We keep hearing from plants with a long row of presses and casting machines that want one robot to serve the whole row. Please design that for us: a 20 m floor track with a six-axis arm riding on it, so that the track is the seventh axis. Plan on 60 a year. It has to carry 235 kg, gripper included, on an ISO 9409-1-160 flange, and reach at least 2.5 m from the arm's upright axis to the wrist. Of the 20 m between the end stops, at least 16 must be usable at full speed, and full speed means 1.1 m/s or better.

The strip of floor we get is 1.7 m wide. The face that the arm stands on can't be more than 450 mm up, because it also picks from pallets. The floors are concrete, up to 10 mm high or low along the run, with oily dust, the odd splash and three shifts a day. The controller stands in its own cabinet on 400 V three-phase, and its cables come up beside the middle of the track. If the control loses its place at full speed, the carriage must not meet an end stop faster than 0.3 m/s. The plants' own fitters must be able to change the track's drive without taking the arm off.

The gates are tight, so nothing we deliver may be longer than 4.5 m or heavier than 2 t. We are a welding, sheet metal and machine shop with a sand foundry close by, and our longest milling table is 3 m.

## Design

**What the load asks for**

The hardest case is 235 kg held straight out, with the carriage starting or stopping underneath. I put the carriage at about 0.55 t and the arm at 1.25 t, so with the load roughly 2.0 t moves. The track must push that for 20 m. The bed must stay true on a poor floor, and everything must pass a gate.

**Moving along 20 m**

A ball screw is the first thought, but a 60 mm screw that long whips at about 40 rpm even with both ends clamped. At a lead of 40 mm, 1.1 m/s needs 1,650 rpm. A rack has no such limit and comes in 1 m lengths, so I take twenty module 4 helical racks and a pinion of 20 teeth, 42.4 mm in pitch radius.

A 24 N m servo through a 10:1 planetary gearbox gives 24 × 10 / 0.0424 = 5.7 kN, or 5.4 kN after losses. That accelerates 2.0 t at 2.7 m/s². At 1.3 m/s the motor turns 2,925 rpm of its 3,000. Its 14 kN peak would put 594 N m on a gearbox rated for 450, so the controller limits the motor to 45 N m, which holds peaks to 10.6 kN.

**A straight bed from a 3 m table**

Four sections of 5 m would not pass the gate. Seven short ones would fit the table, but they add two joints to align. I choose five of 4 m. Each has two 200 × 150 × 10 hollow beams in S235, joined by eight cross members, and is stress relieved after welding. Each beam carries two butt-welded seat bars 1,999 long. They are milled on the welded section one at a time, and the section is shifted once. On the rack side a rib is left standing between rack and master rail, and both are set against it.

The stack is 56.5 under the beam, 200 of beam, 24.5 of seat, 70 of guide block and 39 of carriage plate: 390 mm. A 250 beam would reach 440, and a foot raised by 10 would use up the limit.

Two size 45 rails stand 760 apart under six long blocks. The load at 3.06 m tips the carriage with 7 kN m, and I estimate 10 more from the arm's own links. That is 17 / 0.76 = 22 kN on one rail, shared by blocks rated 94 kN each. With half the weight added, 32 kN between feet 1,300 apart bends a beam by F L³ / 48 E I = 0.2 mm. The feet stand 170 mm outside the beam's middle, and the twist that this adds at the rails still has to be worked out.

Forty hollow M30 levelling screws carry the bed, each clamped by an M16 screw through its middle. They allow 14.5 mm up and 16.5 down. Splices have a 20 mm dowel and three M20 bolts in each beam, and rail joints lie half a section away from bed joints.

**Cables**

A chain between the beams would save width. But at a bend radius of 275 its loop is 614 mm high and would hit the carriage, so it runs in a trough alongside. Fixed at mid-length, where the cables arrive, it is 113 links or 10.8 m long; fed from one end it would need about 20 m. The upper run glides on the lower one, and past the fixed end on acetal bars at the same height.

In the arm, the harness rises through a 90 mm tube in axis 1, where it lies untied over a metre so that it can twist. It then follows the lower arm and passes through the hollow shaft of axis 4.

**Holding 235 kg at arm's length**

At axis 2 the load alone makes 235 × 9.81 × 2.74 = 6.3 kN m. A 7.0 kN m cycloidal reducer would have almost nothing left for the arm itself. A larger reducer and motor would add weight at the shoulder, so I add a spring balancer. Three nested springs pull on a pin 215 from the axis, with 13 kN when the lower arm is upright and 38 kN at full stroke. There the lever is 0.21 m, which gives 8 kN m. By estimate, axis 2 then bears at most 6.8, too near its 7.0 to count as met until the links' weights and the springs' force are worked out exactly.

Axis 3 has a 4.9 kN m reducer. The load takes 235 × 9.81 × 1.61 = 3.7, and with the forearm I estimate 5.2 at worst. That is 6% over the life rating, though the motor, fed with 14 of its 16 A, gives 28 × 236 = 6.6 before losses. I took that as a trade against a heavier elbow, but it misses the brief. Before release, axis 3 needs a larger reducer, chosen for the loaded gripper's centre of gravity and not for the flange face, and an arm housing and lower arm with room for it. Axis 2 has only 0.2 kN m left for the added weight and reach, so it needs a larger balancer: the springs fill the present one and already see 750 MPa at full stroke. None of these changes is in the model yet: it still has the smaller reducer, the arm housing and lower arm made for it, and the present balancer and springs.

For axis 1 the load's inertia is 235 × 3.06² = 2,200 kg m². A 4.9 kN m hollow reducer turns that at 2.2 rad/s², less for the arm's own mass.

Axes 4 and 5 use spur stages of 75:1 and 107:1, because the motors can then sit beside the cable way. Each is rated 1,324 N m, and the load at the flange face takes 461. Eccentric sleeves round the layshaft bearings set the backlash. Axis 6 has a 101:1 reducer for 650 N m.

Base, frame, lower arm, arm housing and tilt housing are ductile iron. The arm tube and wrist housing are aluminium A356, since every kilogram out there loads axes 2 and 3. By estimate the tube sees under 20 MPa from the load and the wrist's own weight, with its cable windows turned uppermost. All are sand cast: these are hollow, curved shapes, and 60 a year would not justify dies. Main bearing and reducer seats are machined.

**Not ramming the end**

Two switch channels find a steel cam 500 mm before each buffer, and the stop circuit trips there above 0.25 m/s. Stopping from 1.3 m/s with 0.1 s of delay leaves 0.37 m, so 2.3 m/s², 4.6 kN, or 20 N m at the motor's brake. An overtravel cam follows at 50 mm. At 0.25 m/s the polyurethane buffers take about 63 J.

**Building and servicing it**

Floor plates go down first, then the sections, which are levelled, bolted and anchored. Racks, rails and decks follow, then the carriage and the bed's end plates. The drive is built aside on its own plate and lowered through a 200 mm hole in the carriage. Two jack screws set the mesh and four M12 screws clamp it. It comes out the same way, rising along the slant of the teeth, with the arm in place and turned aside. The arm is built separately and lands on two 20 mm pins and eight M24 screws. A pump on the carriage oils the blocks and, through a felt gear, the rack.

**Check against the brief**

- 20 m between end stops: met, measured between the end plates.
- 16 m at full speed: met, about 16.5 m. The creep cams leave 17.17 m of the 18.17 m of travel, and slowing to 0.25 m/s at 2.3 m/s² takes 0.35 m before each.
- 1.1 m/s: met, 1.3.
- Reach of 2.5 m: met, 2.86 m with the lower arm at its 85° limit.
- 235 kg: missed on life at axis 3, by 6%, and not shown yet at axis 2. This takes the load at the flange face. Each 100 mm further out adds 0.23 kN m, which also puts axis 2 just over its rating.
- Flange: met, eleven M12 threads and a 12 mm pin hole on a 160 mm circle.
- Strip of 1.7 m: met, 1,475 mm from floor plates to trough brackets.
- Height of 450: met, 390, or 400 with the feet raised by 10.
- Floor within 10 mm: met, the feet adjust by 14.5 up and 16.5 down.
- 4.5 m and 2 t: met, 4,032 mm with a splice dowel standing out at each end; the heaviest lift is the arm, 1.25 t by estimate.
- 0.3 m/s at the stops: not shown yet. The brake's torque must be specified, at 20 N m plus the rotor's share, and the stop is to be tested with the real brake and load.
- Drive changed with the arm on: met, four M12 screws free it and its 93 mm pinion passes the 200 mm hole.
- Cables from beside the middle: met, they enter through the trough's floor 0.7 m from it. All seven motors are 400 V types.
- 3 m milling table: met, one seat bar of 1,999 mm at a time.
- Dust and three shifts: missed by the balancer springs if every cycle takes the full stroke, the rest to be tested. Rails and rack lie open from above and rely on wipers and oil. Gaskets seal the covers of the arm's dry rooms, but its cable ways are open under the base and behind axis 4 and still need splash guards, and the protection class of motors and connectors must still be specified. Between 13 and 38 kN the springs' stress swings by 750 × 25 / 38 = 490 MPa, too much for such thick wire over millions of cycles. Those of the larger balancer must be sized for that duty, then fatigue tested.

design.py (build123d, millimetres) builds the pieces and their assembly, and ends with product, the parts list, where each made piece names the folder of its shop programs. Its other words: bodies: what moves as one, the first standing still; joins: how the copies of a body hold; joints: a tree, each at 0 in the pose drawn; stops: copies that meet at the end of a range; loops: pins that close a linkage; couples: gears, screws, belts and cables; springs: their two ends; order: each copy with the way it comes from, and how far; show: about six seconds of the product at work; stands: false if it is held, hung or bolted down; mounted: what a wall, door or bench holds; yearly: how many are made in a year; spec: the ratings, loads, sizes and flows of such a product; drives: what moves each axis; tools: tool points with their payload; harnesses: wires and cables with their ends, holds and runs, cut to length. Part 1 of 5:

FILE: design.py
"""A 20 m rack-and-pinion floor track that carries a six-axis arm as its seventh axis."""
import functools
import math
from collections import defaultdict, namedtuple
from contextlib import contextmanager

from build123d import *


# A place across an axis is (y, z) for "X", (x, z) for "Y" and (x, y) for "Z"; a side such as "-Y" is the way a face looks.
Holes = namedtuple("Holes", "side level places d depth kind pitch slant", defaults=("through", 0, 0))  # through, tapped, tapped through, reamed, reamed through, sunk; slant: turned about Y
Seat = namedtuple("Seat", "side centre d floor top cored fit", defaults=(0, False))  # a round machined cut over a cored hole
Flat = namedtuple("Flat", "side level top u0 u1 v0 v1 corner", defaults=(0,))  # a milled face; with a corner radius the cutter stays inside it
Fold = namedtuple("Fold", "t length corners holes windows", defaults=((),))  # bent sheet along X; corners of its middle line; windows (length, width, corner, centre) in its floor
Gear = namedtuple("Gear", "m z lo hi thinned", defaults=(0.01,))  # thinned: taken off each tooth for backlash
Keyway = namedtuple("Keyway", "w h d lo hi")  # DIN 6885 A, on a shaft of d
Turned = namedtuple("Turned", "outside inside threads leads", defaults=((), (), ()))  # steps (d, from, to) along Z; threads (male, d, pitch, from, to); leads (d, level): ends that enter a lip seal
Motor = namedtuple("Motor", "side length holes screw corner spigot shank cap")
Clamp = namedtuple("Clamp", "piece side place level bore turn post wall", defaults=(0, 0))  # a cable clamp on its stud; wall: the hole goes through
Port = namedtuple("Port", "side seat places wall sink")  # for oil plugs
Reducer = namedtuple("Reducer", "flange thick body back front output face case_bolts output_bolts")

STOCK = 3  # on machined faces of castings
LEAD_IN = 0.8
PITCH = {3: 0.5, 4: 0.7, 5: 0.8, 6: 1, 8: 1.25, 10: 1.5, 12: 1.75, 16: 2, 20: 2.5, 24: 3}
CLEAR = {3: 3.4, 4: 4.5, 5: 5.5, 6: 6.6, 8: 9, 10: 11, 12: 13.5, 16: 17.5, 20: 22, 24: 25}
CAP_HEAD = {3: 5.5, 4: 7, 5: 8.5, 6: 10, 8: 13, 10: 16, 12: 18, 16: 24, 20: 30, 24: 36}
KEY_FLATS = {3: 2.5, 4: 3, 5: 4, 6: 5, 8: 6, 10: 8, 12: 10, 16: 14, 20: 17, 24: 19}
NUT = {3: (5.5, 2.4), 4: (7, 3.2), 6: (10, 5.2), 8: (13, 6.8), 10: (16, 8.4), 20: (30, 18)}
WASHER = {6: (12, 1.6, 6.4), 8: (16, 1.6, 8.4), 12: (24, 2.5, 13), 24: (44, 4, 25)}  # outside, thickness, bore
LIGHT_PRESS, SHRINK, PRESS, HEAVY_PRESS, SLIDE = 0.015, 0.025, 0.04, 0.06, 0.02  # on the diameter
DOWEL_BITE, DOWEL_PLAY = 0.02, 0.03  # reamers under and over size
DIAMOND_PINS, DIAMOND_UNDER = {8: (24, 1.6), 20: (50, 3)}, 0.03  # length and land; the second of two far-apart dowels is relieved along the line between them
CORD, GLAND = 3, (4, 2.3)  # O-rings, squeezed by 23% in a groove so wide and deep
GASKET, SQUEEZED = 2, 1.6  # flat rubber under the covers of the dry rooms
SEAL_LEADS = {90: 2.25, 100: 2.75, 115: 2.75, 200: 3.5}  # DIN 3760 lead-ins, on the radius, at 30 degrees
MID = (0, 0)


def polar(r, angle, centre=MID):
    return (centre[0] + r * math.cos(math.radians(angle)), centre[1] + r * math.sin(math.radians(angle)))


def slanted(place, angle):
    """A place (x, z) or (x, y, z), turned about Y."""
    (x, *y, z), c, s = place, math.cos(math.radians(angle)), math.sin(math.radians(angle))
    return (x * c + z * s, *y, z * c - x * s) if angle else place


def ring(r, count, start=0, centre=MID):
    return [polar(r, start + 360 * k / count, centre) for k in range(count)]


def grid(us, vs, centre=MID):
    return [(centre[0] + u, centre[1] + v) for u in us for v in vs]


def square(half, centre=MID):
    return grid((-half, half), (-half, half), centre)


def tangents(circles):
    """The outward direction, in degrees, of the straight that follows each circle (u, v, r) of an outline; r < 0 is hollow."""
    return [math.degrees(math.atan2(b[1] - a[1], b[0] - a[0]) - math.acos((a[2] - b[2]) / math.dist(a[:2], b[:2]))) for a, b in zip(circles, [*circles[1:], circles[0]])]


def round_the_rim(circles, inset, count, phase=0.5):
    """Evenly spaced places inside an outline, counted from the middle of its first arc."""
    ways, legs = tangents(circles), []
    for k, c in enumerate(circles):
        nxt, sweep = circles[(k + 1) % len(circles)], (ways[k] - ways[k - 1]) % 360
        a, b = polar(c[2] - inset, ways[k], c), polar(nxt[2] - inset, ways[k], nxt)
        legs.append((math.radians(sweep) * (c[2] - inset), lambda f, c=c, w=ways[k - 1], s=sweep: polar(c[2] - inset, w + s * f, c)))
        legs.append((math.dist(a, b), lambda f, a=a, b=b: (a[0] + (b[0] - a[0]) * f, a[1] + (b[1] - a[1]) * f)))
    whole, places = sum(length for length, _ in legs), []
    for k in range(count):
        run = (legs[0][0] / 2 + whole * (k + phase) / count) % whole
        for length, along in legs:
            if run <= length:
                places.append(tuple(round(v, 1) for v in along(run / length)))
                break
            run -= length
    return places


# ---- Axes
SEAT = 390
SHOULDER = (320, 780)
LOWER_ARM = 1135
ELBOW_OFFSET = 200
UPPER_ARM = 1392.5
FLANGE_OUT = 200
POSE = {1: 0, 2: -50, 3: 70, 4: 0, 5: 70, 6: 0}
RANGE = {1: (-170, 170), 2: (-65, 85), 3: (-180, 70), 4: (-300, 300), 5: (-130, 130), 6: (-360, 360)}

# ---- Track: X runs toward the near end, Y toward the chain, and axis 1 stands at X = 0
SECTIONS, SECTION = 5, 4000
BED_END = 745
BED_MIDDLE = BED_END - SECTIONS * SECTION / 2
CARRIAGE_X, CARRIAGE_HALF, CARRIAGE_T = (-1090, 610), 428, 39
RAIL_Y, RAIL_W, RAIL_H, RAIL_PITCH, RAIL_SINK = 380, 45, 38, 105, 17  # size 45 profile rail
BLOCK_XS, BLOCK_L, BLOCK_W, BLOCK_H = (430, -280, -990), 171, 86, 70
SEAT_BAR_T, RAIL_SEAT_Y, RACK_SEAT_Y = 24.5, (RAIL_Y - 50, RAIL_Y + 50), (-440, -290)
SEAT_BAR_L = SECTION / 2 - 1  # two bars, butt welded, to each beam; one is milled at a time
SEAT_BAR_STOCK = 30  # a rib of this height stays between rack and master rail, and both are set against it
RAIL_Z = SEAT - CARRIAGE_T - BLOCK_H
BEAM_W, BEAM_H, BEAM_WALL, BEAM_R, BEAM_Y = 150, 200, 10, 20, 430
BEAM_TOP = RAIL_Z - SEAT_BAR_T
BEAM_Z = BEAM_TOP - BEAM_H
BEAM_IN, BEAM_OUT = BEAM_Y - BEAM_W / 2, BEAM_Y + BEAM_W / 2
SPLICE_T = 25
BEAM_L = SECTION - 2 * SPLICE_T
TIE, TIE_WALL, TIE_R = 80, 6, 12
DECK_TIES = (-750, 0, 750)  # three under each panel
LOW_TIES, HIGH_TIES = (-1930, 1930), [c + x for c in (-SECTION / 4, SECTION / 4) for x in DECK_TIES]
DECK_Z = BEAM_TOP - BEAM_R
FOOT_XS, FOOT_Y, FOOT_W, FOOT_T, FOOT_OUT = (-1750, -650, 650, 1750), 600, 200, 20, 55
GUSSET_L, GUSSET_H, GUSSET_T = 140, 80, 12
FLOOR_PLATE, FLOOR_T, ANCHOR_X = (340, 180), 20, 135
LEVELLER_D, LEVELLER_L = 30, 84
PANEL, SEAM = 2000, 2
COVER_OUT, COVER_IN, COVER_TOP, COVER_SKIRT, COVER_SCREW_Z = 550, 432, 400, 205, 186
COVER_SCREW_XS = (-850, 0, 850)
DECK_HALF, DECK_T, DECK_LIP, DECK_SCREW_Y, DECK_SHORT = 275, 4, 32, 220, 200
END_PLATE_T, END_PLATE_IN = 25, 350
BUFFER_D, BUFFER_L, BUFFER_AT = 50, 65, (400, 366)
CHAIN_Y, CHAIN_W, CHAIN_H, CHAIN_R, CHAIN_PITCH, CHAIN_BEND_X = 715, 160, 64, 275, 96, -110
CHAIN_LOWER, CHAIN_UPPER = 98, 4  # links
TROUGH_W, TROUGH_H, TROUGH_Z, TROUGH_XS = CHAIN_W + 7, 105, 172, (-550, 550)
LOW_TROUGHS, GLIDE_TROUGH_H = 2, 2 * CHAIN_H + 4  # beyond the first panels the upper run glides, between walls as high as both runs
GLIDE_BAR, GLIDE_GAP = (20, 30), 4  # behind the fixed end, bars carry the upper run at the height of the lower one
GLIDE_BARS = {"Glide bar": (1000, 300), "Short glide bar": (630, 190)}  # pitch, and half the distance of its screws
GLIDE_Y, GLIDE_Z = (TROUGH_W - 2 - GLIDE_BAR[0]) / 2, 2 + CHAIN_H - GLIDE_BAR[1] / 2
GLIDES = {"Glide trough": [("Glide bar", -500), ("Glide bar", 500)], "Feed trough": [("Glide bar", -500), ("Short glide bar", 315)]}
CABLE_EXIT = (380, 130, 20, (300, 0))  # the supplies come up through the floor, below the gliding run
ANGLE, ANGLE_T, ANGLE_L = 50, 6, 305
CHAIN_Z = TROUGH_Z + 2 + CHAIN_H / 2 + CHAIN_R
TOW_X, TOW_Z = CHAIN_BEND_X - (CHAIN_UPPER + 0.5) * CHAIN_PITCH, CHAIN_Z + CHAIN_R - CHAIN_H / 2
CHAIN_FIXED_X = CHAIN_BEND_X - (CHAIN_LOWER + 0.5) * CHAIN_PITCH
RACK_L, RACK_SIDE, RACK_M, RACK_TEETH, RACK_HELIX, RACK_HOLE_PITCH = 1000, 39, 4, 75, 19.528, 125
PINION_TEETH, FELT_TEETH = 20, 16
PINION_R, FELT_R = (z * RACK_L / RACK_TEETH / math.tau for z in (PINION_TEETH, FELT_TEETH))
RACK_LINE = RACK_SEAT_Y[1] - RACK_M
DATUM_RIB = (RAIL_W / 2 - RAIL_Y, RACK_LINE + RACK_M - RACK_SIDE)
DRIVE_AT, FELT_AT = (-870, RACK_LINE + PINION_R), (-690, RACK_LINE + FELT_R)
DRIVE_PLATE, DRIVE_PLATE_T, GEARBOX_H, GEARBOX_SPIGOT, GEARBOX_SHAFT = 240, 14, 182, 130, 40
PINION_Z, PINION_W = RAIL_Z + 2, 40
JACK_BLOCK, JACK_AT = (120, 25, 25), (DRIVE_AT[0], DRIVE_AT[1] + DRIVE_PLATE / 2 + 18.5)
PUMP_AT, BOX_AT, OILER_AT, SENSOR_AT = (-925, -30), (-960, 250), (-560, 0), (-240, 0)
TRAVEL = (BED_END - SECTIONS * SECTION + BUFFER_L - CARRIAGE_X[0], BED_END - BUFFER_L - CARRIAGE_X[1])

RAIL_XS = [RAIL_PITCH * (k + 0.5) for k in range(-19, 19)]
SEAT_RAIL_XS = sorted(x - math.copysign(SECTION / 2, x) for x in RAIL_XS)  # rail joints lie half a section from bed joints
RACK_SEATS = {"Rack seat": 1, "Far rack seat": -1}  # which way each runs from the middle of its section
RACK_HOLES = Holes("+Z", RACK_SIDE, [(RACK_HOLE_PITCH * (k + 0.5), -23) for k in range(-4, 4)], 10, RACK_SIDE)
RACK_PINS = Holes("+Z", RACK_SIDE, grid((-467, 467), (-23,)), 8 + DOWEL_PLAY, RACK_SIDE)  # reamed together with the seat
RACK_XS = [RACK_L * (k + 0.5) for k in range(-2, 2)]
BLOCK_PINS = grid(BLOCK_XS, (BLOCK_W / 2 + 5 - RAIL_Y,))  # the blocks of the master rail are set against these
ARM_BOLTS = ring(400, 4, 37.5) + ring(400, 4, 52.5)
ARM_PINS = [polar(400, 45), polar(400, 225)]
SPLICE_BOLTS = [(105, -70), (105, -15), (-110, 35)]
END_SCREWS = grid((BEAM_Y - 45, BEAM_Y + 45), (BEAM_Z + 40, BEAM_Z + 145))
BLOCK_TAPS = Holes("+Z", BLOCK_H, grid((-40, 40), (-30, 30)), 10, 17, "tapped")
BLOCK_SCREWS = [(x + u, y + v) for x, y in grid(BLOCK_XS, (-RAIL_Y, RAIL_Y)) for u, v in BLOCK_TAPS.places]
DRIVE_SCREWS, GEARBOX_SCREWS, TRACK_MOTOR_SCREWS = square(100), ring(82.5, 4, 45), ring(100, 4, 45)
JACK_FIXINGS, JACK_SCREWS = [(-45, 0), (45, 0)], [(-20, 10), (20, 10)]
CHAIN_SCREWS = grid((0,), (-48, 48))
TOW_SCREWS = grid((-100, 100), (325, 375))
PUMP_FEET, PUMP_SCREWS = grid((-25, 25), (45,)), grid((-36, 36), (180,))
BOX_SCREWS, OILER_SCREWS, SENSOR_SCREWS = grid((0,), (-70, 70)), grid((0,), (-75, 75)), grid((-22, 22), (0,))
FEED_HOLES = [(-740, -90), (-760, 140)]  # oil hose, switch lead
CHAIN_LANES, RELIEF = {"arm": (-39, 25), "signals": (4, 15), "track": (42, 13)}, -80  # offset and clamp of each cable in the chain; the clamps stand behind its ends
BOX_SOCKETS, PUMP_SOCKET = grid((-35, 0, 35), (30,)), (-45, 178)
SENSOR_LANE, SENSOR_DROP, SENSOR_GAP = 30, 40, 4  # four heads that reach 8
# On each end deck: the two middle heads find the creep cam 500 before the buffers, which leaves the brake room to stop from full speed; an outer head finds the overtravel cam 50 before them
CAMS = {"Switch cam": ((235, -1.5 * SENSOR_LANE), grid((-70, 70), (38,))), "Creep cam": ((-40, 0), grid((-240, 240), (56,)))}  # place and screws
CAM_TOP = SEAT - CARRIAGE_T - SENSOR_DROP - SENSOR_GAP - DECK_Z - DECK_T - 1.5
CHAIN_END_HOLES = CHAIN_SCREWS + [(RELIEF, v) for v, _ in CHAIN_LANES.values()]


def rail_taps(half, y):
    return Holes("+Z", SEAT_BAR_T, [(x, y) for x in SEAT_RAIL_XS if half * x > 0], 12, SEAT_BAR_T, "tapped through")


def under_racks(half, holes):
    return [(x + u, RACK_LINE + v) for x in RACK_XS if half * x > 0 for u, v in holes.places]


def trough_section(height):
    return [(-TROUGH_W / 2, height), (-TROUGH_W / 2, 1), (TROUGH_W / 2, 1), (TROUGH_W / 2, height)]


def glide_screws(trough):
    return [(x + s * GLIDE_BARS[bar][1], GLIDE_Z) for bar, x in GLIDES[trough] for s in (-1, 1)]


def glide_holes(trough):
    return [Holes(side, s * (TROUGH_W / 2 + 1), glide_screws(trough), 7, 2) for side, s in (("+Y", 1), ("-Y", -1))]


FOLDS = {
    "Side cover": Fold(2, PANEL - SEAM, [(BEAM_OUT + 1, COVER_SCREW_Z - 11), (BEAM_OUT + 1, COVER_SKIRT + 1), (COVER_OUT - 1, COVER_SKIRT + 1), (COVER_OUT - 1, COVER_TOP - 1), (COVER_IN, COVER_TOP - 1)],
                       [Holes("-Y", BEAM_OUT, grid(COVER_SCREW_XS, (COVER_SCREW_Z,)), 7, 2)]),
    "Deck": Fold(DECK_T, PANEL - SEAM, DECK_SECTION := [(-DECK_HALF, DECK_LIP), (-DECK_HALF, DECK_T / 2), (DECK_HALF, DECK_T / 2), (DECK_HALF, DECK_LIP)],
                 [Holes("+Z", DECK_T, grid(DECK_TIES, (-DECK_SCREW_Y, DECK_SCREW_Y)), 7, DECK_T)]),
    "End deck": Fold(DECK_T, PANEL - SEAM - DECK_SHORT, DECK_SECTION,
                     [Holes("+Z", DECK_T, grid(DECK_TIES, (-DECK_SCREW_Y, DECK_SCREW_Y), (DECK_SHORT / 2, 0)) + [(x + u, y + v) for (x, y), screws in CAMS.values() for u, v in screws], 7, DECK_T)]),
    "Trough": Fold(2, PANEL - SEAM, trough_section(TROUGH_H), [TROUGH_HOLES := Holes("+Z", 2, grid(TROUGH_XS, (0,)), 7, 2)]),
    "Glide trough": Fold(2, PANEL - SEAM, trough_section(GLIDE_TROUGH_H), [TROUGH_HOLES, *glide_holes("Glide trough")]),
    "Feed trough": Fold(2, PANEL - SEAM, trough_section(GLIDE_TROUGH_H),
                        [TROUGH_HOLES, *glide_holes("Feed trough"), Holes("+Z", 2, [(CHAIN_FIXED_X - BED_MIDDLE + PANEL / 2 + u, v) for u, v in CHAIN_END_HOLES], 9, 2)], [CABLE_EXIT]),
    "Tow arm": Fold(5, 300, [(305, SEAT + 2.5), (410, SEAT + 2.5), (600, TOW_Z - 2.5), (CHAIN_Y + CHAIN_W / 2, TOW_Z - 2.5)],
                    [Holes("+Z", SEAT + 5, TOW_SCREWS, 11, 5), Holes("+Z", TOW_Z, [(u, CHAIN_Y + v) for u, v in CHAIN_END_HOLES], 9, 5)]),
    "Pump stand": Fold(5, 110, [(70, 2.5), (2.5, 2.5), (2.5, 215)], [Holes("+Z", 5, PUMP_FEET, 9, 5), Holes("-Y", 0, PUMP_SCREWS, 6.6, 5)]),
    "Switch cam": Fold(3, 200, [(52, 1.5), (10, 1.5), (10, CAM_TOP), (-11.5, CAM_TOP)], [Holes("+Z", 3, CAMS["Switch cam"][1], 7, 3)]),
    "Creep cam": Fold(3, 550, [(70, 1.5), (28, 1.5), (28, CAM_TOP), (-26, CAM_TOP)], [Holes("+Z", 3, CAMS["Creep cam"][1], 7, 3)]),
}

HOLES = {
    "Beam": [Holes("+Y", BEAM_W / 2, [(c + x, COVER_SCREW_Z - BEAM_Z - BEAM_H / 2) for c in (-PANEL / 2, PANEL / 2) for x in COVER_SCREW_XS], 6, BEAM_WALL, "tapped through")],
    "Cross member": [Holes("+Z", TIE / 2, grid((0,), (-DECK_SCREW_Y, DECK_SCREW_Y)), 6, TIE_WALL, "tapped through")],
    "Rail seat": [rail_taps(1, RAIL_Y)],
    **{name: [rail_taps(s, -RAIL_Y), Holes("+Z", SEAT_BAR_T, under_racks(s, RACK_HOLES), 8, SEAT_BAR_T, "tapped through"),
              Holes("+Z", SEAT_BAR_T, under_racks(s, RACK_PINS), 8 - DOWEL_BITE, SEAT_BAR_T + 1, "reamed through")] for name, s in RACK_SEATS.items()},
    **{name: [Holes("+Z", SPLICE_T / 2, SPLICE_BOLTS, CLEAR[20], SPLICE_T), Holes("+Z", SPLICE_T / 2, [MID], 20 + fit, SPLICE_T + 1, "reamed through")]  # a dowel in each splice
       for name, fit in (("Splice flange", -DOWEL_BITE), ("Mating flange", DOWEL_PLAY))},
    **{name: [Holes("+Y", GLIDE_BAR[0] / 2, grid((-half, half), (0,)), 8, GLIDE_BAR[0])] for name, (_, half) in GLIDE_BARS.items()},
    "Beam cap": [Holes("+Z", SPLICE_T / 2, [(y - BEAM_Y, z - BEAM_Z - BEAM_H / 2) for y, z in END_SCREWS], 16, SPLICE_T, "tapped through")],
    "Foot plate": [Holes("+Z", FOOT_T, [MID], LEVELLER_D, FOOT_T, "tapped through", 1.5)],
    "Floor plate": [Holes("+Z", FLOOR_T, [MID], 16, FLOOR_T, "tapped through"), Holes("+Z", FLOOR_T, grid((-ANCHOR_X, ANCHOR_X), (0,)), 18, FLOOR_T)],
    "Trough bracket": [Holes("-Z", 0, [(0, CHAIN_Y - BEAM_OUT)], 6, ANGLE_T, "tapped through")],
    "End plate": [Holes("+Z", END_PLATE_T / 2, END_SCREWS, CLEAR[16], END_PLATE_T), Holes("+Z", END_PLATE_T / 2, [BUFFER_AT], 10, END_PLATE_T, "tapped through")],
    "Carriage": [Holes("+Z", 0, BLOCK_SCREWS, CLEAR[10], CARRIAGE_T), Holes("+Z", 0, BLOCK_SCREWS, 17.5, 13, "sunk"),
                 Holes("+Z", 0, ARM_BOLTS, 24, CARRIAGE_T, "tapped through"), Holes("+Z", 0, ARM_PINS, 20 - DOWEL_BITE, 26, "reamed"),
                 Holes("+Z", 0, [(DRIVE_AT[0] + u, DRIVE_AT[1] + v) for u, v in DRIVE_SCREWS], 12, 24, "tapped"),
                 Holes("+Z", 0, [(JACK_AT[0] + u, JACK_AT[1] + v) for u, v in JACK_FIXINGS] + [(TOW_X + u, v) for u, v in TOW_SCREWS], 10, 24, "tapped"),
                 Holes("+Z", 0, [(PUMP_AT[0] - v, PUMP_AT[1] + u) for u, v in PUMP_FEET], 8, 18, "tapped"),
                 Holes("+Z", 0, [(BOX_AT[0] + u, BOX_AT[1] + v) for u, v in BOX_SCREWS], 6, 14, "tapped"),
                 Holes("+Z", 0, FEED_HOLES, 22, CARRIAGE_T), LIFTING_HOLES := Holes("+Z", 0, grid((CARRIAGE_X[0] + 35, CARRIAGE_X[1] - 35), (-180, 180)), 12, CARRIAGE_T, "tapped through"),
                 Holes("-Z", -CARRIAGE_T, [FELT_AT], 10, 18, "tapped"), Holes("-Z", -CARRIAGE_T, BLOCK_PINS, 10 - DOWEL_BITE, 16, "reamed"),
                 Holes("-Z", -CARRIAGE_T, [(OILER_AT[0] + u, OILER_AT[1] + v) for u, v in OILER_SCREWS] + [(SENSOR_AT[0] + u, SENSOR_AT[1] + v) for u, v in SENSOR_SCREWS], 6, 14, "tapped")],
    "Drive plate": [Holes("+Z", DRIVE_PLATE_T, DRIVE_SCREWS, 15, DRIVE_PLATE_T), Holes("+Z", DRIVE_PLATE_T, GEARBOX_SCREWS, CLEAR[10], DRIVE_PLATE_T)],
    "Jack block": [Holes("+Z", JACK_BLOCK[2], JACK_FIXINGS, CLEAR[10], JACK_BLOCK[2]), Holes("+Y", JACK_BLOCK[1] / 2, JACK_SCREWS, 10, JACK_BLOCK[1], "tapped through")],
    "Guide block": [BLOCK_TAPS],
    "Oil pump": [Holes("+Y", 0, PUMP_SCREWS, 6, 8, "tapped through")],
    "Gearbox": [Holes("-Z", 0, GEARBOX_SCREWS, 10, 18, "tapped through"), Holes("+Z", GEARBOX_H, TRACK_MOTOR_SCREWS, 12, 26, "tapped through")],
    "Gearbox output": [Holes("-Z", PINION_Z + 1 - SEAT - DRIVE_PLATE_T, [MID], 12, 28, "tapped")],
}
CUTS = {"Drive plate": [Seat("+Z", MID, GEARBOX_SPIGOT, -0.6, DRIVE_PLATE_T, GEARBOX_SPIGOT - 6, True)]}

# ---- Arm: X forward, Y toward the lower arm's side; each link has its origin on its axis
MOTORS = {"Track motor": Motor(180, 236, TRACK_MOTOR_SCREWS, 12, 126, 114.3, 35, 42), "Main motor": Motor(190, 280, square(80), 12, 144, 130, 22, 62),
          "Axis 4 motor": Motor(130, 235, ring(72.5, 4, 45), 8, 91, 110, 22, 55), "Axis 5 motor": Motor(130, 205, ring(72.5, 4, 45), 8, 91, 110, 22, 25),
          "Axis 6 motor": Motor(110, 250, ring(65, 4, 45), 8, 80, 80, 14, 60)}
MOTOR_FLANGE, MOTOR_NOSE, SHANK_L = 16, 8, 30
SHANK = (MOTORS["Main motor"].shank + SHRINK, MOTOR_NOSE - SHANK_L, MOTOR_NOSE)  # of a plug-in pinion, keyed and shrunk into the motor's shaft
MOTOR_SOCKETS = {"Track motor": (170, 16, 18, "M23 6", "M23 12"), "Main motor": (248, 12, 18, "M23 6", "M17 12"), "Axis 4 motor": (205, 12, 18, "M17 4", "M17 12"),
                 "Axis 5 motor": (85, -2, 14, "Mini-Fit 2x2", "Micro-Fit 2x5"), "Axis 6 motor": (70, -2, 7, "Mini-Fit 2x2", "Micro-Fit 2x5")}  # height, stand-out, half spacing, power, feedback
PLUG_ROOM = {"M23": (28.4, 0, 12), "M17": (21.4, 0, 10), "Mini-Fit": (10, 10, 9), "Micro-Fit": (7.3, 16.3, 6)}
SPIGOT_PLAY = 0.02  # on the radius: each reducer is centred by its spigots
REDUCER_RINGS = {1: 105, 2: 335, 3: 275, 6: 148}  # bores of the O-rings

# Cycloidal reducers with their own main bearings; the case's seat is z = 0
REDUCERS = {2: Reducer(395, 35, 330, 95, 52, 296, 59, (182, 24, 16), (128, 18, 16)), 3: Reducer(325, 30, 272, 85, 46, 244, 54, (149.5, 24, 12), (100, 15, 16)),
            6: Reducer(182, 20, 146, 42, 33, 120, 39, (83, 12, 8), (38, 8, 10))}
RATIO = {1: 35.6, 2: 267.43, 3: 236.36, 6: 101}
RING_R, HUB_R, RING_Z = 225, 184, (197, 293)  # the hollow reducer of axis 1
RING_BOLTS, HUB_BOLTS, GUARD_SCREWS = ring(207, 24, 7.5), ring(150, 18), ring(61, 4, 45)

# Spur stages
# Each layshaft runs in a pair of eccentric sleeves. Both are turned alike, until the mesh toward the output has 0.02 of play, and pressed home; the motor's stage takes up the shift.
# That leaves about 1 arcmin at axes 4 and 5.
ECCENTRIC, SLEEVE_WALL = 0.2, 3
SLEEVE_SHRINK = 0.05  # a sleeve's bore is ground so much over size, and closes to a sliding fit as it is pressed in
SLEEVES = {"NJ204": "Small eccentric sleeve", "NJ205": "Eccentric sleeve"}
GEARS = {"Axis 1 pinion": Gear(2.5, 19, 52, 82, 0.15), "Axis 1 centre gear": Gear(2.5, 117, 300, 325, 0.15),
         "Axis 4 pinion": Gear(1.25, 17, 33, 57, 0.06), "Axis 4 first wheel": Gear(1.25, 141, 159, 179, 0.06), "Axis 4 layshaft": Gear(2, 17, 182, 224), "Axis 4 wheel": Gear(2, 153, 183, 223),
         "Axis 5 pinion": Gear(1.5, 17, 24, 48, 0.06), "Axis 5 first wheel": Gear(1.5, 103, 126, 146, 0.06), "Axis 5 first shaft": Gear(2, 18, 162, 189),
         "Axis 5 second wheel": Gear(2, 107, 164, 188), "Axis 5 second shaft": Gear(3, 26, 126, 161), "Axis 5 wheel": Gear(3, 77, 127, 160)}
SECOND_SEAT, SECOND_SEAT_PRESS = 44, 0.08  # under the second wheel of axis 5; the fit carries the peak torque
KEYS = {"Axis 4 first": Keyway(8, 7, 27, 160, 178), "Axis 4": Keyway(32, 18, 125, -216, -153), "Axis 5 first": Keyway(8, 7, 25, 127, 145), "Axis 5 second": Keyway(12, 8, SECOND_SEAT, 165, 187),
        "Motor": Keyway(6, 6, 22, -20, 2), "Axis 6 motor": Keyway(5, 5, 14, -20, 2)}
SHANK_KEYS = {KEYS[name].d: name for name in ("Motor", "Axis 6 motor")}


def tips(name):
    return (GEARS[name].m * (GEARS[name].z + 2), GEARS[name].lo, GEARS[name].hi)


def centres(pinion, wheel):
    return GEARS[pinion].m * (GEARS[pinion].z + GEARS[wheel].z) / 2


# Base
DRUM_R, DRUM_H, DECK_UNDER, RIB_PITCH = 352, 128, 165, 15
BASE_HALF, BASE_FOOT_Z = (377, 360), (20, 50)
BOX_X, BOX_HALF, BOX_Z, BOX_WALL, DUCT_HALF = (-600, -425), 283, (6, 200), 10, 165
PLATE_YS, PLATE_Z, PLATE_SIZE, PLATE_OPENING = (-178, 0, 178), 104, (170, 164), (132, 130, 10)
PLATE_SCREWS = grid((-76, 76), (-73, 73))
LID_SCREWS = grid((BOX_X[0] + 14,), (-269, 269)) + grid((BOX_X[1] - 14,), (-215, 215))
POWER_SOCKET_AT, POWER_SOCKET_SCREWS, ROUND_SOCKETS_AT = (0, -8), grid((-51.5, 51.5), (-16, 16)), [(48, 44), (-48, 44)]  # heavy-duty housing, size 16 B
LATCH_PEGS, LID_T = grid((-28, 28), (13,)), 3
STOP_R, STOP_Z = 283, (214, 325)
STOP_D, STOP_TOP, STOP_GROOVE = 50, 390, (44, 351, 363)  # the tough pin stands in a deep socket and takes a crash by bending; a set screw in its groove keeps it there
STOP_SCREW_Z = sum(STOP_GROOVE[1:]) / 2
DRAIN_AT, DRUM_PANEL = (305, 0), (150, 36, 100, 347)  # half width, from and to in height, radius of its floor

# Frame
FRAME_R, FRAME_Z = 247, (289, 365)
MOTOR_1_AT, MOTOR_1_Z = polar(centres("Axis 1 pinion", "Axis 1 centre gear"), 225), 380
MOTOR_1_SCREWS = ring(math.hypot(*MOTORS["Main motor"].holes[0]), 4, 0, MOTOR_1_AT)
TOWER = [(*SHOULDER, 212), (92, 375, 55), (245, 385, 60)]
TOWER_Y, MOTOR_2_Y, LUG_TOP = (-135, 75), -110, 1030
RECESS = [(262, 585, 40), (175, 612, 40), (92, 470, 40), (85, 410, 40), (245, 410, 40)]
RECESS_Y, RECESS_RIM, BULKHEAD_Y, BULKHEAD_T = -215, 18, -150, 8  # the bulkhead shuts the boards off from the frame's hollow
RECESS_SCREWS = round_the_rim(RECESS, 9, 7)
BALANCER_Y, BALANCER_SLOPE, TRUNNION_R, EYE_R = 195, 12, 681, 215
TRUNNION_AT, EYE_AT = polar(TRUNNION_R, 180 + BALANCER_SLOPE, SHOULDER), polar(EYE_R, 180 + BALANCER_SLOPE)
EAR_IN, EAR_OUT, EAR_R = 188, 240, 65
TRUNNION_SCREWS, CRADLE_DRAIN = ring(41, 3, 90), (-160, 250)
OIL_2 = [polar(122, 90, SHOULDER), polar(122, 270, SHOULDER)]

# Balancer
BALANCER_R, BALANCER_BORE, BALANCER_X, SPRING_FLOOR = 169, 155, (-148, 389), 330
BALANCER_SCREWS = [polar(170, a + b) for a in (0, 180) for b in (-14, 14, 74, 90, 106)]
BALANCER_CAP_SCREWS, NOSE_SCREWS = ring(78, 4), ring(47, 4)
LID_X, LID_R, ROD_BUSH = (-173, -180), (185, 96, 40), (65, 80)  # flange and boss; rim, boss and bore; across and long
ROD_D, ROD_X, PISTON_X, SPRING_SEAT = 55, (-143, 394), (-143, -113), -129
ROD_THREAD, ROD_SHANK, ROD_NUT, EYE_GAP = (36, 3), (-58, -140), (55, 14), 13  # rod end 35 of ISO 12240-4, series E
EYE_D, EYE_LUG, EYE_FLAT, EYE_SCREW_Y, EYE_GROOVE = 35, (140, 250), 15.5, 230, (33, 137, 138.6)  # a head, a DIN 471 circlip and a set screw on a flat keep the pin
BUSH_SHRINK = 0.06  # a bush's bore comes so much over size, and closes as it is pressed in
# Together 112 N/mm: 13 kN with the lower arm upright, 38 kN at the end of the stroke, where they see 750 MPa; hot coiled from peeled bar, shot peened, preset and ground, as EN 13906-1 has it
SPRING_STEEL, LEFT_HANDED = "52CrMoV4, 1600 MPa", "Middle spring"  # neighbours are wound opposite ways, so their coils can't mesh
SPRINGS = {"Outer spring": (27, 300, 5, 575), "Middle spring": (22, 236, 6.5, 570), "Inner spring": (17, 182, 9, 575)}  # wire, outside, coils, free length

# Lower arm: outlines through lower hub, knee, upper hub and hollow back
ARM_OUTLINE = [(0, 0, 190), (-262, 270, 500), (0, LOWER_ARM, 153), (-494, 345, -400)]
ARM_CROWN = [(10, 20, 150), (-322, 260, 500), (5, LOWER_ARM, 110), (-376, 425, -400)]
ARM_Y, ARM_WALL = (192, 218, 285, 430), 13
ARM_BACK = [(295, -210), (425, 190, 500), (402, 800, 900), (303, 1305)]
HUB_2_Y, HUB_3_Y = TOWER_Y[1] + REDUCERS[2].face, 195 + REDUCERS[3].face
HUB_2_FLOOR, HUB_3_FLOOR, LUG_2_Y = 165, 275, 84
DRESS_PADS = [(45, 268, 424, 70), (125, 243, 424, 70), (60, 445, 420, 0), (55, 720, 410, 0), (10, 885, 391, 100), (85, 900, 388, 100)]  # x, z, level, turn
ARM_WINDOWS, HUB_POSTS = [(35, 490), (35, 690)], [(45, 60), (5, LOWER_ARM - 45)]
INNER_PADS, ARM_EARTH = grid((-45, 120), (410, 560)), (-20, 30)
DAMPER_2, DAMPER_3 = ((25, 104), (108, 236)), ((-22, 22), (218, LOWER_ARM - 208))
DAMPER_L, DAMPER_SLANT, LUG_2_Z = 20, 32, (208, 264)  # the forward damper of axis 2 leans, and lands flat on the frame's lug 3 degrees past the range
LUG_2 = [(DAMPER_2[0][0], LUG_2_Z[0]), *(slanted((-DAMPER_L, z), DAMPER_SLANT) for z in LUG_2_Z), *((x, LUG_2_Z[1]) for x in reversed(DAMPER_2[0]))]
DAMPER_HOLES = [Holes("-X", DAMPER_2[0][0], [DAMPER_2[1]], 8, 12, "tapped"), Holes("+X", -DAMPER_L, [DAMPER_2[1]], 8, 12, "tapped", slant=DAMPER_SLANT),
                *(Holes(side, x, [DAMPER_3[1]], 8, 12, "tapped") for side, x in zip(("-X", "+X"), DAMPER_3[0]))]

# Arm housing
AXIS_4 = (0, ELBOW_OFFSET)
LAYSHAFT_4 = (-centres("Axis 4 layshaft", "Axis 4 wheel"), ELBOW_OFFSET)
MOTOR_4_AT = (LAYSHAFT_4[0] - centres("Axis 4 pinion", "Axis 4 first wheel"), ELBOW_OFFSET)
REDUCER_3_Y, MOTOR_3_Y, LUG_3_Y, MOTOR_4_X = HUB_3_Y - REDUCERS[3].face, 50, 236, -124
GEAR_CASE = [(*AXIS_4, 185), (-296, 255, 62), (-296, 145, 62)]
CASE_FRONT, CASE_SPLIT, CASE_BACK, NOSE_X = -131, -206, -281, 230
CASE_SCREWS, CASE_PINS = round_the_rim(GEAR_CASE, 10, 14), round_the_rim(GEAR_CASE, 13, 2, 0)
GUIDE_RING_SCREWS, LOAD_RAIL_YS = ring(86, 3, 60, AXIS_4), (-54, 54)

# Arm tube and wrist
SHAFT_FLANGE_X, TUBE_X, TUBE_R, WINDOW_X, WINDOW_Y = 212, (260, 770), 95, 410, 95
WINDOW_OPENING, BONDED_SEAL = (116, 76, 30), (12.7, 19, 0, 1.5)
TUBE_NECK_R, TUBE_SPIGOT, TUBE_FLANGE, TUBE_BORE = 86, (74.92, 6), (117, 20), (60, 34)  # radius and length
TUBE_BOLTS, WRIST_BOLTS = ring(86, 12, 15), [polar(102, a + b) for a in (45, 135, 225, 315) for b in (-16, 0, 16)]
WINDOW = [(-88, 0, 22), (-48, -52, 22), (58, -52, 22), (88, 0, 22), (58, 52, 22), (-48, 52, 22)]
WINDOW_SCREWS = [(-70, 0), (72, 0)]
NECK_X = TUBE_X[1] - UPPER_ARM
SHAFT_5B = (-centres("Axis 5 second shaft", "Axis 5 wheel"), 0)
SHAFT_5A = (SHAFT_5B[0] - centres("Axis 5 first shaft", "Axis 5 second wheel"), 0)
MOTOR_5_AT, MOTOR_5_Y = (SHAFT_5A[0] - centres("Axis 5 pinion", "Axis 5 first wheel"), 0), 100
GEAR_CHEEK = [(0, 0, 143), (*SHAFT_5B, 134), (-375, 0, 90), (*SHAFT_5B, 134)]
CABLE_CHEEK = [(0, 0, 112), (-395, 0, 104)]
FORK_HALF, FORK_ROOT, GEAR_SIDE, CABLE_SIDE = 103, -262, (150, 209), (-145, -188)
WRIST_ROWS = [(-575, 104, 104, 100), (-520, 112, 110, 92), (-460, 130, 115, 70), (-400, 138, 119, 54), (-320, 139, 123, 46), (-240, 139, 121, 44), (-150, 138, 98, 40)]  # x, half width, half height, corner
GEAR_COVER_SCREWS, GEAR_COVER_PINS, CABLE_COVER_SCREWS = round_the_rim(GEAR_CHEEK, 8, 22), round_the_rim(GEAR_CHEEK, 10, 2, 0), round_the_rim(CABLE_CHEEK, 8, 10)
MOTOR_5_SCREWS = [(MOTOR_5_AT[0] + u, v) for u, v in sorted(MOTORS["Axis 5 motor"].holes)]
PANEL_SINK, PANEL_BAND, PANEL_SCREWS, PANEL_THREADS = 1.5, (-140, -95), grid((-160,), (-35, 35)), grid((-125,), (-35, 35))  # on the cable cover
TILT_IN, TILT_SEAT, TILT_OUT, TILT_R, TILT_FACE = 58, 78, 86, 91, 100
STOP_5, STOP_PAD_X, STOP_PAD_Z = RANGE[5][1] + 4, (58, 98), 70  # two pads on the tilt housing land flat on a V-shaped rib inside the fork
STOP_RIB_T, STOP_RIB_END, STOP_RIB_SLOPE = 26, 165, (-135, -195)  # thickness, reach along the tilt housing, and where its back falls away
WHEEL_5_R, WHEEL_5_BOLTS, WHEEL_5_PINS = 32, (45, 90, 135, 225, 270, 315), (0, 180)  # the two dowels carry the torque
WHEEL_5_CAP, STUB_BOLTS, SHIM = (90, 152), ring(36, 6), 0.5  # the shim is picked to preload the bearings
MOTOR_6_X, REDUCER_6_X = 70, 135
INPUT_GEARS = {2: (44, "Main motor", TOWER_Y[1] - MOTOR_2_Y), 3: (40, "Main motor", REDUCER_3_Y - MOTOR_3_Y), 6: (22, "Axis 6 motor", REDUCER_6_X - MOTOR_6_X)}  # across, motor, its flange to the reducer's seat
TOOL_HOLES, TOOL_FLOOR = ring(80, 12, 90), 182  # ISO 9409-1-160-11-M12; 8 of the recess stay free over the screws

# Boards, on the inside of the recess cover
MEASURING_BOARD, BRAKE_BOARD = (100, 150), (40, 150)
MEASURING_AT, BRAKE_AT, BATTERY_AT = (210, 520), (132, 468), (215, 414)
BOARD_SCREWS = {"Measuring board": grid((-45, 45), (-70, 0, 70)), "Brake board": grid((-15, 15), (-70, 0, 70))}
BUTTON_YS = [18 * (k - 2.5) for k in range(6)]
BATTERY_SCREWS, POST_L = grid((-39, 39), (0,)), 10
BOARD_T, BOARD_CORNER, BOARD_HOLE = 1.6, 3, 3.2
KEYPAD, KEY_H, GUARD_T = (20, 126, 8), 4.5, 8  # the keys lie below their guard
HATCH_AT, HATCH, HATCH_OPENING, HATCH_SCREWS = (218, 485), (60, 62, 4), (36, 38, 4), grid((-24, 24), (-25, 25))  # over the measuring board's service pads
HEADERS = {"J1": (33, 8), "J2": (-33, 22), "J3": (-33, -48), "J4": (0, -62), "J5": (33, -18)}
BRAKE_HEADER, GROMMET_HOLE, GROMMET_SQUEEZE = (0, 60), 20, {8: 0.9, 15: 0.5}
GROMMETS = {ref: ((MEASURING_AT[0] - u, MEASURING_AT[1] + v), 8 if ref in ("J1", "J5") else 15) for ref, (u, v) in HEADERS.items()}  # place and bore, behind each plug
GROMMETS["brakes"] = (BRAKE_AT[0] + BRAKE_HEADER[0], BRAKE_AT[1] + BRAKE_HEADER[1]), 8

TURNED = {
    "Pinion washer": Turned([(52, -6, 0)], [(13, -6, 0)]),
    "Guard tube": Turned([(140, RING_Z[0] - 8, RING_Z[0]), (100, RING_Z[0], 368)], [(90, RING_Z[0] - 8, 368)], leads=[(100, 368)]),
    "Stop pin": Turned([(42, STOP_Z[0], 265), (STOP_D - 0.05, 265, STOP_GROOVE[1]), STOP_GROOVE, (STOP_D - 0.05, STOP_GROOVE[2], STOP_TOP)]),
    "Trunnion": Turned([(49.92, 165, 187.3), (59.97, 187.3, EAR_OUT), (100, EAR_OUT, EAR_OUT + 8)]),
    "Balancer cap": Turned([(180, 180, 188), (120, 188, 192), (70, 192, 195)]),
    "Eye pin": Turned([(EYE_D - 0.1, 133, EYE_GROOVE[1]), EYE_GROOVE, (EYE_D - SLIDE, EYE_GROOVE[2], EYE_LUG[1]), (44, EYE_LUG[1], EYE_LUG[1] + 5)]),
    "Piston rod": Turned([(48, ROD_X[0], PISTON_X[1] - 4), (44.5, PISTON_X[1] - 4, PISTON_X[1]), (ROD_D - 0.1, PISTON_X[1], ROD_X[1])], (), [(True, 48, 2, ROD_X[0], PISTON_X[1] - 4)]),
    "Piston": Turned([(300, PISTON_X[0], SPRING_SEAT), (144, SPRING_SEAT, PISTON_X[1])], [(48, *PISTON_X)], [(False, 48, 2, PISTON_X[1], PISTON_X[0])]),
    "Axis 4 shaft": Turned([(115, -284, -251), (120, -251, -222), (116.5, -222, -218), (125 + HEAVY_PRESS, -218, -147), (130 - SLIDE, -147, -107), (138, -107, 160), (140 + PRESS, 160, 197), (150, 197, SHAFT_FLANGE_X),
                            (200, SHAFT_FLANGE_X, 234), (216, 234, TUBE_X[0]), (119.84, TUBE_X[0], TUBE_X[0] + 6)], [(90, -284, TUBE_X[0] + 6)], [(True, 120, 2, -251, -222)], [(115, -284), (200, SHAFT_FLANGE_X)]),
    "Preload ring": Turned([(144, 107, 117)], [(130.2, 107, 117)]),  # faced to suit each pair of taper bearings, so that the nut is drawn hard
    "Guide ring": Turned([(200, 286, 294)], [(84, 286, 294)]),
    "Wrist stub": Turned([(90 - SLIDE, TILT_SEAT, 125 + SHIM), (102, 125 + SHIM, 133)], [(54, TILT_SEAT, 133)], leads=[(90, TILT_SEAT)]),
    "Axis 6 adapter": Turned([(149.84, MOTOR_6_X, TILT_FACE), (2 * TILT_R, TILT_FACE, REDUCER_6_X)], [(MOTORS["Axis 6 motor"].spigot, MOTOR_6_X, 90), (REDUCERS[6].body, 90, REDUCER_6_X)]),
    "Tool flange": Turned([(140, 170, 178), (200, 178, FLANGE_OUT)], [(REDUCERS[6].output, 170, 174), (40, 174, TOOL_FLOOR), (100, TOOL_FLOOR, FLANGE_OUT)]),
    "Axis 1 pinion": Turned([SHANK, (32, MOTOR_NOSE, 52), tips("Axis 1 pinion")]),
    "Axis 4 pinion": Turned([SHANK, (23.5, MOTOR_NOSE, 21), (18, 21, 33), tips("Axis 4 pinion")]),
    "Axis 5 pinion": Turned([SHANK, (23.5, MOTOR_NOSE, 13), (21.5, 13, 24), tips("Axis 5 pinion")]),
    "Axis 4 layshaft": Turned([(25 + LIGHT_PRESS, 141, 156), (27 + PRESS, 156, 179), (28.8, 179, 182), tips("Axis 4 layshaft"), (28.8, 224, 227), (25 + LIGHT_PRESS, 227, 242)]),
    "Axis 5 first shaft": Turned([(20 + LIGHT_PRESS, 109, 123), (25 + PRESS, 123, 146), (30, 146, 162), tips("Axis 5 first shaft"), (25, 189, 191), (20 + LIGHT_PRESS, 191, 205)]),
    "Axis 5 second shaft": Turned([(25 + LIGHT_PRESS, 108, 123), (31, 123, 126), tips("Axis 5 second shaft"), (54, 161, 164), (SECOND_SEAT + SECOND_SEAT_PRESS, 164, 188), (31, 188, 191), (25 + LIGHT_PRESS, 191, 206)]),
    "Axis 4 first wheel": Turned([tips("Axis 4 first wheel")], [(27, 159, 179)]),
    "Axis 4 wheel": Turned([(150, 149, 153), (158, 153, 183), tips("Axis 4 wheel")], [(125, 149, 223)]),
    "Axis 5 first wheel": Turned([tips("Axis 5 first wheel")], [(25, 126, 146)]),
    "Axis 5 second wheel": Turned([tips("Axis 5 second wheel")], [(SECOND_SEAT, 164, 188)]),

    "Axis 5 wheel": Turned([(90 - SLIDE, TILT_SEAT, 125), (102, 125, 127), tips("Axis 5 wheel")], leads=[(90, TILT_SEAT)]),
}
BEARINGS = {"NJ204": (20, 47, 14), "NJ205": (25, 52, 15), "71918": (90, 125, 18), "32926": (130, 180, 32), "32928": (140, 190, 32)}
SEALS = {"Seal 90": (90, 110, 12), "Seal 100": (100, 120, 12), "Seal 115": (115, 140, 12), "Seal 200": (200, 230, 15)}
TURNED |= {name: Turned([(d + 2 * SLEEVE_WALL + HEAVY_PRESS, 0, width)], [(d + SLEEVE_SHRINK, 0, width)]) for size, name in SLEEVES.items() for _, d, width in [BEARINGS[size]]}


def bolt_ring(bolts, centre=MID):
    return ring(bolts[0], bolts[1], 180 / bolts[1], centre)


def bearing_pocket(side, centre, bearing, face):
    """A blind seat for its eccentric sleeve in a faced boss, with a relief under the inner ring."""
    _, d, width = BEARINGS[bearing]
    out, centre = 1 if side[0] == "+" else -1, (centre[0], centre[1] + ECCENTRIC)
    return [Seat(side, centre, d + 28, face, face + out * STOCK), Seat(side, centre, d + 2 * SLEEVE_WALL, face - out * width, face, 0, True), Seat(side, centre, d - 8, face - out * (width + 1), face - out * width)]


def oil_port(port):
    """Spot faces and threads for M14x1.5 plugs; a thick wall is drilled on beyond the thread."""
    side, seat, places, wall, sink = port
    face = Holes(side, seat + (sink if side[0] == "+" else -sink), places, 21, sink, "sunk")
    return [face, Holes(side, seat, places, 14, wall, "tapped through", 1.5)] if wall < 30 else [face, Holes(side, seat, places, 10, wall), Holes(side, seat, places, 14, 12, "tapped", 1.5)]


OIL_PORTS = {"Base": Port("+Z", 160, [DRAIN_AT], 40, 2), "Frame": Port("-Y", -242, [(0, 322)], 65, 3), "Axis 1 reducer ring": Port("+Y", RING_R - 2, [(0, 236)], 34, 2),
             "Arm housing": Port("-Y", MOTOR_3_Y + 5, [(0, -116), (-116, 0)], 23, 1), "Gear case cover": Port("-X", CASE_BACK + 1, [(-250, 262), (-60, 82)], 11, 1),
             "Wrist gear cover": Port("+Y", GEAR_SIDE[1] - 1, [(-220, 42), (-75, -85)], 9, 1)}

CUTS |= {
    "Axis 5 wheel": [Seat("+Z", MID, *WHEEL_5_CAP, GEARS["Axis 5 wheel"].hi, 0, True)],
    "Base": [*(Flat("-Z", 0, -STOCK, x - 75, x + 75, y - 75, y + 75) for x, y in square(280)), Seat("-Z", MID, 356, DECK_UNDER, DECK_UNDER - STOCK, 244),
             Seat("+Z", MID, 2 * HUB_R, RING_Z[0], RING_Z[0] + 4, 146, True), Flat("+Z", BOX_Z[1], BOX_Z[1] + STOCK, BOX_X[0] - 2, BOX_X[1] + 2, -BOX_HALF - 2, BOX_HALF + 2),
             *(Seat("+Z", p, 50, BASE_FOOT_Z[1], BASE_FOOT_Z[1] + STOCK) for p in ARM_BOLTS)],
    "Frame": [Seat("-Z", MID, 2 * RING_R, RING_Z[1], FRAME_Z[0], 352, True), Seat("-Z", (STOP_R, 0), 56, STOP_Z[1], STOP_Z[1] - 2), Seat("-Z", (STOP_R, 0), STOP_D, STOP_TOP, STOP_Z[1], 0, True),
              Seat("-Z", MID, SEALS["Seal 100"][1], 347, 335, 106, True),
              Flat("+Z", LUG_TOP, LUG_TOP + STOCK, 272, 368, -38, 58), Seat("+Z", MOTOR_1_AT, 270, MOTOR_1_Z, MOTOR_1_Z + STOCK, 120), Seat("+Z", MOTOR_1_AT, 130, MOTOR_1_Z - 10, MOTOR_1_Z, 62, True),
              Seat("+Y", SHOULDER, 402, TOWER_Y[1], TOWER_Y[1] + STOCK, 320), Seat("+Y", SHOULDER, REDUCERS[2].body, 38, TOWER_Y[1], 322, True),
              Seat("+Y", TRUNNION_AT, 106, BALANCER_Y + EAR_OUT, BALANCER_Y + EAR_OUT + STOCK, 50), Seat("+Y", TRUNNION_AT, 60, BALANCER_Y + EAR_IN - 1, BALANCER_Y + EAR_OUT, 52, True),
              Seat("-Y", SHOULDER, 276, MOTOR_2_Y, MOTOR_2_Y - STOCK, 120), Seat("-Y", SHOULDER, 130, MOTOR_2_Y + 8, MOTOR_2_Y, 122, True),
              Seat("-Y", TRUNNION_AT, 106, BALANCER_Y - EAR_OUT, BALANCER_Y - EAR_OUT - STOCK, 50), Seat("-Y", TRUNNION_AT, 60, BALANCER_Y - EAR_IN + 1, BALANCER_Y - EAR_OUT, 52, True),
              Flat("-Y", RECESS_Y, RECESS_Y - STOCK, 30, 320, 367, 670, 40)],
    "Lower arm": [Seat("-Y", MID, REDUCERS[2].output, HUB_2_Y, HUB_2_Y - 4, 170, True), Seat("-Y", (0, LOWER_ARM), REDUCERS[3].output, HUB_3_Y, HUB_3_Y - 4, 0, True),
                  Seat("-Y", EYE_AT, EYE_D, EYE_LUG[1] + 1, EYE_LUG[0], 0, True), Flat("-Y", LUG_2_Y, LUG_2_Y - STOCK, DAMPER_2[0][0], 125, 185, 266)],
    "Arm housing": [Seat("+Y", MID, 334, REDUCER_3_Y, REDUCER_3_Y + STOCK, 262), Seat("+Y", MID, REDUCERS[3].body, 160, REDUCER_3_Y, 264, True),
                    Flat("-Y", MOTOR_3_Y, MOTOR_3_Y - STOCK, -118, 118, -130, 100, 40), Seat("-Y", MID, 130, MOTOR_3_Y + 8, MOTOR_3_Y, 122, True),
                    Flat("-X", CASE_SPLIT, CASE_SPLIT - STOCK, -360, 187, 13, 387), REAR_CUP := Seat("-X", AXIS_4, 180 + SLIDE, -117, -152, 160, True), *bearing_pocket("-X", LAYSHAFT_4, "NJ205", -156),
                    Seat("-X", MOTOR_4_AT, 110, MOTOR_4_X + STOCK + 1, -149, 102, True), Seat("+X", MOTOR_4_AT, 180, MOTOR_4_X, MOTOR_4_X + STOCK, 100),
                    Seat("+X", AXIS_4, 262, NOSE_X, NOSE_X + STOCK, 220), Seat("+X", AXIS_4, 230, NOSE_X - 15, NOSE_X, 196, True), FRONT_CUP := Seat("+X", AXIS_4, 190 + SLIDE, 165, 198, 170, True)],
    "Gear case cover": [Flat("+X", CASE_SPLIT, CASE_SPLIT + STOCK, -360, 187, 13, 387), *bearing_pocket("+X", LAYSHAFT_4, "NJ205", -227),
                        Seat("-X", AXIS_4, 214, -286, -286 - STOCK, 118), Seat("-X", AXIS_4, 140, -270, -286, 120, True)],
    "Eye pin": [Flat("-X", -EYE_FLAT, -EYE_D / 2, -24, 24, EYE_SCREW_Y - 8, EYE_SCREW_Y + 8, 6)],
    "Balancer housing": [cut for side, s in (("+Y", 1), ("-Y", -1)) for cut in (Seat(side, MID, 100, s * 184, s * (184 + STOCK)), Seat(side, MID, 58, s * 163, s * 184, 0, True))],
    "Arm tube": [Flat(side, s * WINDOW_Y, s * (WINDOW_Y + STOCK), WINDOW_X - 104, WINDOW_X + 104, -80, 80, 40) for side, s in (("+Y", 1), ("-Y", -1))],
    "Wrist housing": [Flat("+Y", GEAR_SIDE[0], GEAR_SIDE[0] + STOCK, -467, 145, -145, 145), GEAR_SIDE_SEAT := Seat("+Y", MID, 125 - PRESS, 107, 123, 102, True), Seat("+Y", MID, 110, 93, 107, 102, True),
                      *bearing_pocket("+Y", SHAFT_5B, "NJ205", 123), *bearing_pocket("+Y", SHAFT_5A, "NJ204", 123), Seat("+Y", MOTOR_5_AT, 110, MOTOR_5_Y - STOCK - 1, 120, 102, True),
                      Seat("-Y", MOTOR_5_AT, 172, MOTOR_5_Y, MOTOR_5_Y - STOCK, 100),
                      Flat("-Y", CABLE_SIDE[0], CABLE_SIDE[0] - STOCK, -501, 114, -114, 114), CABLE_SIDE_SEAT := Seat("-Y", MID, 125 - PRESS, -107, -125, 102, True), Seat("-Y", MID, 110, -93, -107, 102, True),
                      Seat("-X", MID, 240, NECK_X, NECK_X - STOCK, 140), Seat("-X", MID, 150, NECK_X + 8, NECK_X, 142, True)],
    "Wrist gear cover": [Flat("-Y", GEAR_SIDE[0], GEAR_SIDE[0] - STOCK, -467, 145, -145, 145), *bearing_pocket("-Y", SHAFT_5B, "NJ205", 191), *bearing_pocket("-Y", SHAFT_5A, "NJ204", 191)],
    "Wrist cable cover": [Flat("+Y", CABLE_SIDE[0], CABLE_SIDE[0] + STOCK, -501, 114, -114, 114)],
    "Tilt housing": [Seat("+X", MID, 210, TILT_FACE, TILT_FACE + STOCK, 110), Seat("+X", MID, 150, MOTOR_6_X - 4, TILT_FACE, 112, True),
                     Seat("+Y", MID, 90, TILT_SEAT, TILT_OUT, 0, True), Seat("-Y", MID, 90, -TILT_SEAT, -TILT_OUT, 50, True)],
}

HOLES |= {
    "Base": [Holes("+Z", BASE_FOOT_Z[1], ARM_BOLTS, CLEAR[24], BASE_FOOT_Z[1]), Holes("-Z", 0, ARM_PINS, 20 + DOWEL_PLAY, 28, "reamed"), Holes("+Z", RING_Z[0], HUB_BOLTS, CLEAR[16], RING_Z[0] - DECK_UNDER),
             FORK_HOLES := Holes("+Z", BASE_FOOT_Z[1] + STOCK, [(a * x, b * y) for a, b in square(1) for x, y in ((352, 332), (312, 338))], 12, 33, "tapped through"),
             Holes("+Z", BOX_Z[1], LID_SCREWS, 6, 14, "tapped"),
             PLATE_HOLES := Holes("-X", BOX_X[0], [(y + u, PLATE_Z + v) for y in PLATE_YS for u, v in PLATE_SCREWS], 6, BOX_WALL, "tapped through")],
    "Recess cover": [Holes("+Z", LID_T, [(BATTERY_AT[0] + u, BATTERY_AT[1]) for u, _ in BATTERY_SCREWS] + [(HATCH_AT[0] + u, HATCH_AT[1] + v) for u, v in HATCH_SCREWS], 3, LID_T, "tapped through")],
    "Button guard": [Holes("+Z", GUARD_T, BOARD_SCREWS["Brake board"], CLEAR[3], GUARD_T)],
    "Balancer cap": [Holes("+Z", 188, BALANCER_CAP_SCREWS, CLEAR[8], 8), Holes("+Z", 195, [MID], 5, 15)],
    "Piston": [Holes("+Z", PISTON_X[1], ring(55, 2), 12, PISTON_X[1] - PISTON_X[0])],
    "Axis 1 reducer hub": [Holes("-Z", RING_Z[0], HUB_BOLTS, 16, 32, "tapped"), Holes("-Z", RING_Z[0], GUARD_SCREWS, 6, 12, "tapped")],
    "Guard tube": [Holes("-Z", RING_Z[0] - 8, GUARD_SCREWS, CLEAR[6], 8)],
    "Frame": [Holes("-Z", RING_Z[1], RING_BOLTS, 12, 27, "tapped"), Holes("+X", STOP_R + 44, [(0, STOP_SCREW_Z)], 10, 20, "tapped through"), Holes("+Z", MOTOR_1_Z, MOTOR_1_SCREWS[:2], 12, 27, "tapped"),
              Holes("+Z", MOTOR_1_Z, MOTOR_1_SCREWS[2:], 12, 45, "tapped through"), Holes("+Z", FRAME_Z[0] + 28, [CRADLE_DRAIN], 10, 20),
              Holes("+Y", TOWER_Y[1], bolt_ring(REDUCERS[2].case_bolts, SHOULDER), 16, 29, "tapped"), Holes("-Y", MOTOR_2_Y, square(80, SHOULDER), 12, 28, "tapped through"),
              Holes("-Y", MOTOR_2_Y, OIL_2, 14, 28, "tapped through", 1.5), Holes("-Y", RECESS_Y, RECESS_SCREWS, 6, 12, "tapped"),
              Holes("-Y", BULKHEAD_Y, [place for place, _ in GROMMETS.values()], GROMMET_HOLE, BULKHEAD_T),
              *(Holes(side, BALANCER_Y + s * EAR_OUT, [(TRUNNION_AT[0] + u, TRUNNION_AT[1] - s * v) for u, v in TRUNNION_SCREWS], 8, 16, "tapped") for side, s in (("+Y", 1), ("-Y", -1)))],
    "Trunnion": [Holes("+Z", EAR_OUT + 8, TRUNNION_SCREWS, CLEAR[8], 8)],
    "Balancer housing": [Holes("-X", BALANCER_X[0], BALANCER_SCREWS, 12, 23, "tapped"), Holes("+X", BALANCER_X[1], NOSE_SCREWS, 6, 12, "tapped")],
    "Balancer lid": [Holes("+X", BALANCER_X[0], BALANCER_SCREWS, CLEAR[12], 25), Holes("-X", LID_X[1], BALANCER_CAP_SCREWS, 8, 15, "tapped")],
    "Piston rod": [Holes("+Z", ROD_X[1], [MID], ROD_THREAD[0], 74, "tapped", ROD_THREAD[1])],
    "Lower arm": [Holes("+Y", HUB_2_FLOOR, bolt_ring(REDUCERS[2].output_bolts), CLEAR[16], HUB_2_FLOOR - HUB_2_Y),
                  Holes("+Y", HUB_3_FLOOR, bolt_ring(REDUCERS[3].output_bolts, (0, LOWER_ARM)), CLEAR[16], HUB_3_FLOOR - HUB_3_Y),
                  Holes("+Y", HUB_2_FLOOR + STOCK, [*bolt_ring(REDUCERS[2].output_bolts), HUB_POSTS[0], ARM_EARTH], 26, STOCK, "sunk"),
                  Holes("+Y", HUB_3_FLOOR + STOCK, [*bolt_ring(REDUCERS[3].output_bolts, (0, LOWER_ARM)), HUB_POSTS[1]], 26, STOCK, "sunk"),
                  *(Holes("+Y", y, ring(15, 2, along, (x, z)), 8, 8, "tapped") for x, z, y, along in DRESS_PADS),
                  Holes("-X", EYE_AT[0] - 45, [(EYE_SCREW_Y, EYE_AT[1])], 8, 29, "tapped through"),
                  *DAMPER_HOLES],
    "Arm housing": [Holes("+Y", REDUCER_3_Y, bolt_ring(REDUCERS[3].case_bolts), 12, 24, "tapped"), Holes("-Y", MOTOR_3_Y, square(80), 12, 28, "tapped through"),
                    Holes("+X", MOTOR_4_X, [(MOTOR_4_AT[0] + u, MOTOR_4_AT[1] + v) for u, v in MOTORS["Axis 4 motor"].holes], 8, 25, "tapped through"),
                    Holes("-X", CASE_SPLIT, CASE_SCREWS, 8, 18, "tapped"), Holes("-X", CASE_SPLIT, CASE_PINS, 8 - DOWEL_BITE, 13, "reamed")],
    "Gear case cover": [Holes("+X", CASE_SPLIT, CASE_SCREWS, CLEAR[8], 33), Holes("-X", CASE_SPLIT - 33, CASE_SCREWS, 15, 3, "sunk"), Holes("+X", CASE_SPLIT, CASE_PINS, 8 + DOWEL_PLAY, 14, "reamed"),
                        Holes("-X", -286, GUIDE_RING_SCREWS, 8, 14, "tapped")],
    "Guide ring": [Holes("+Z", 294, ring(86, 3, 60), CLEAR[8], 8)],
    "Axis 4 shaft": [Holes("+Z", TUBE_X[0], TUBE_BOLTS, CLEAR[12], TUBE_X[0] - SHAFT_FLANGE_X)],
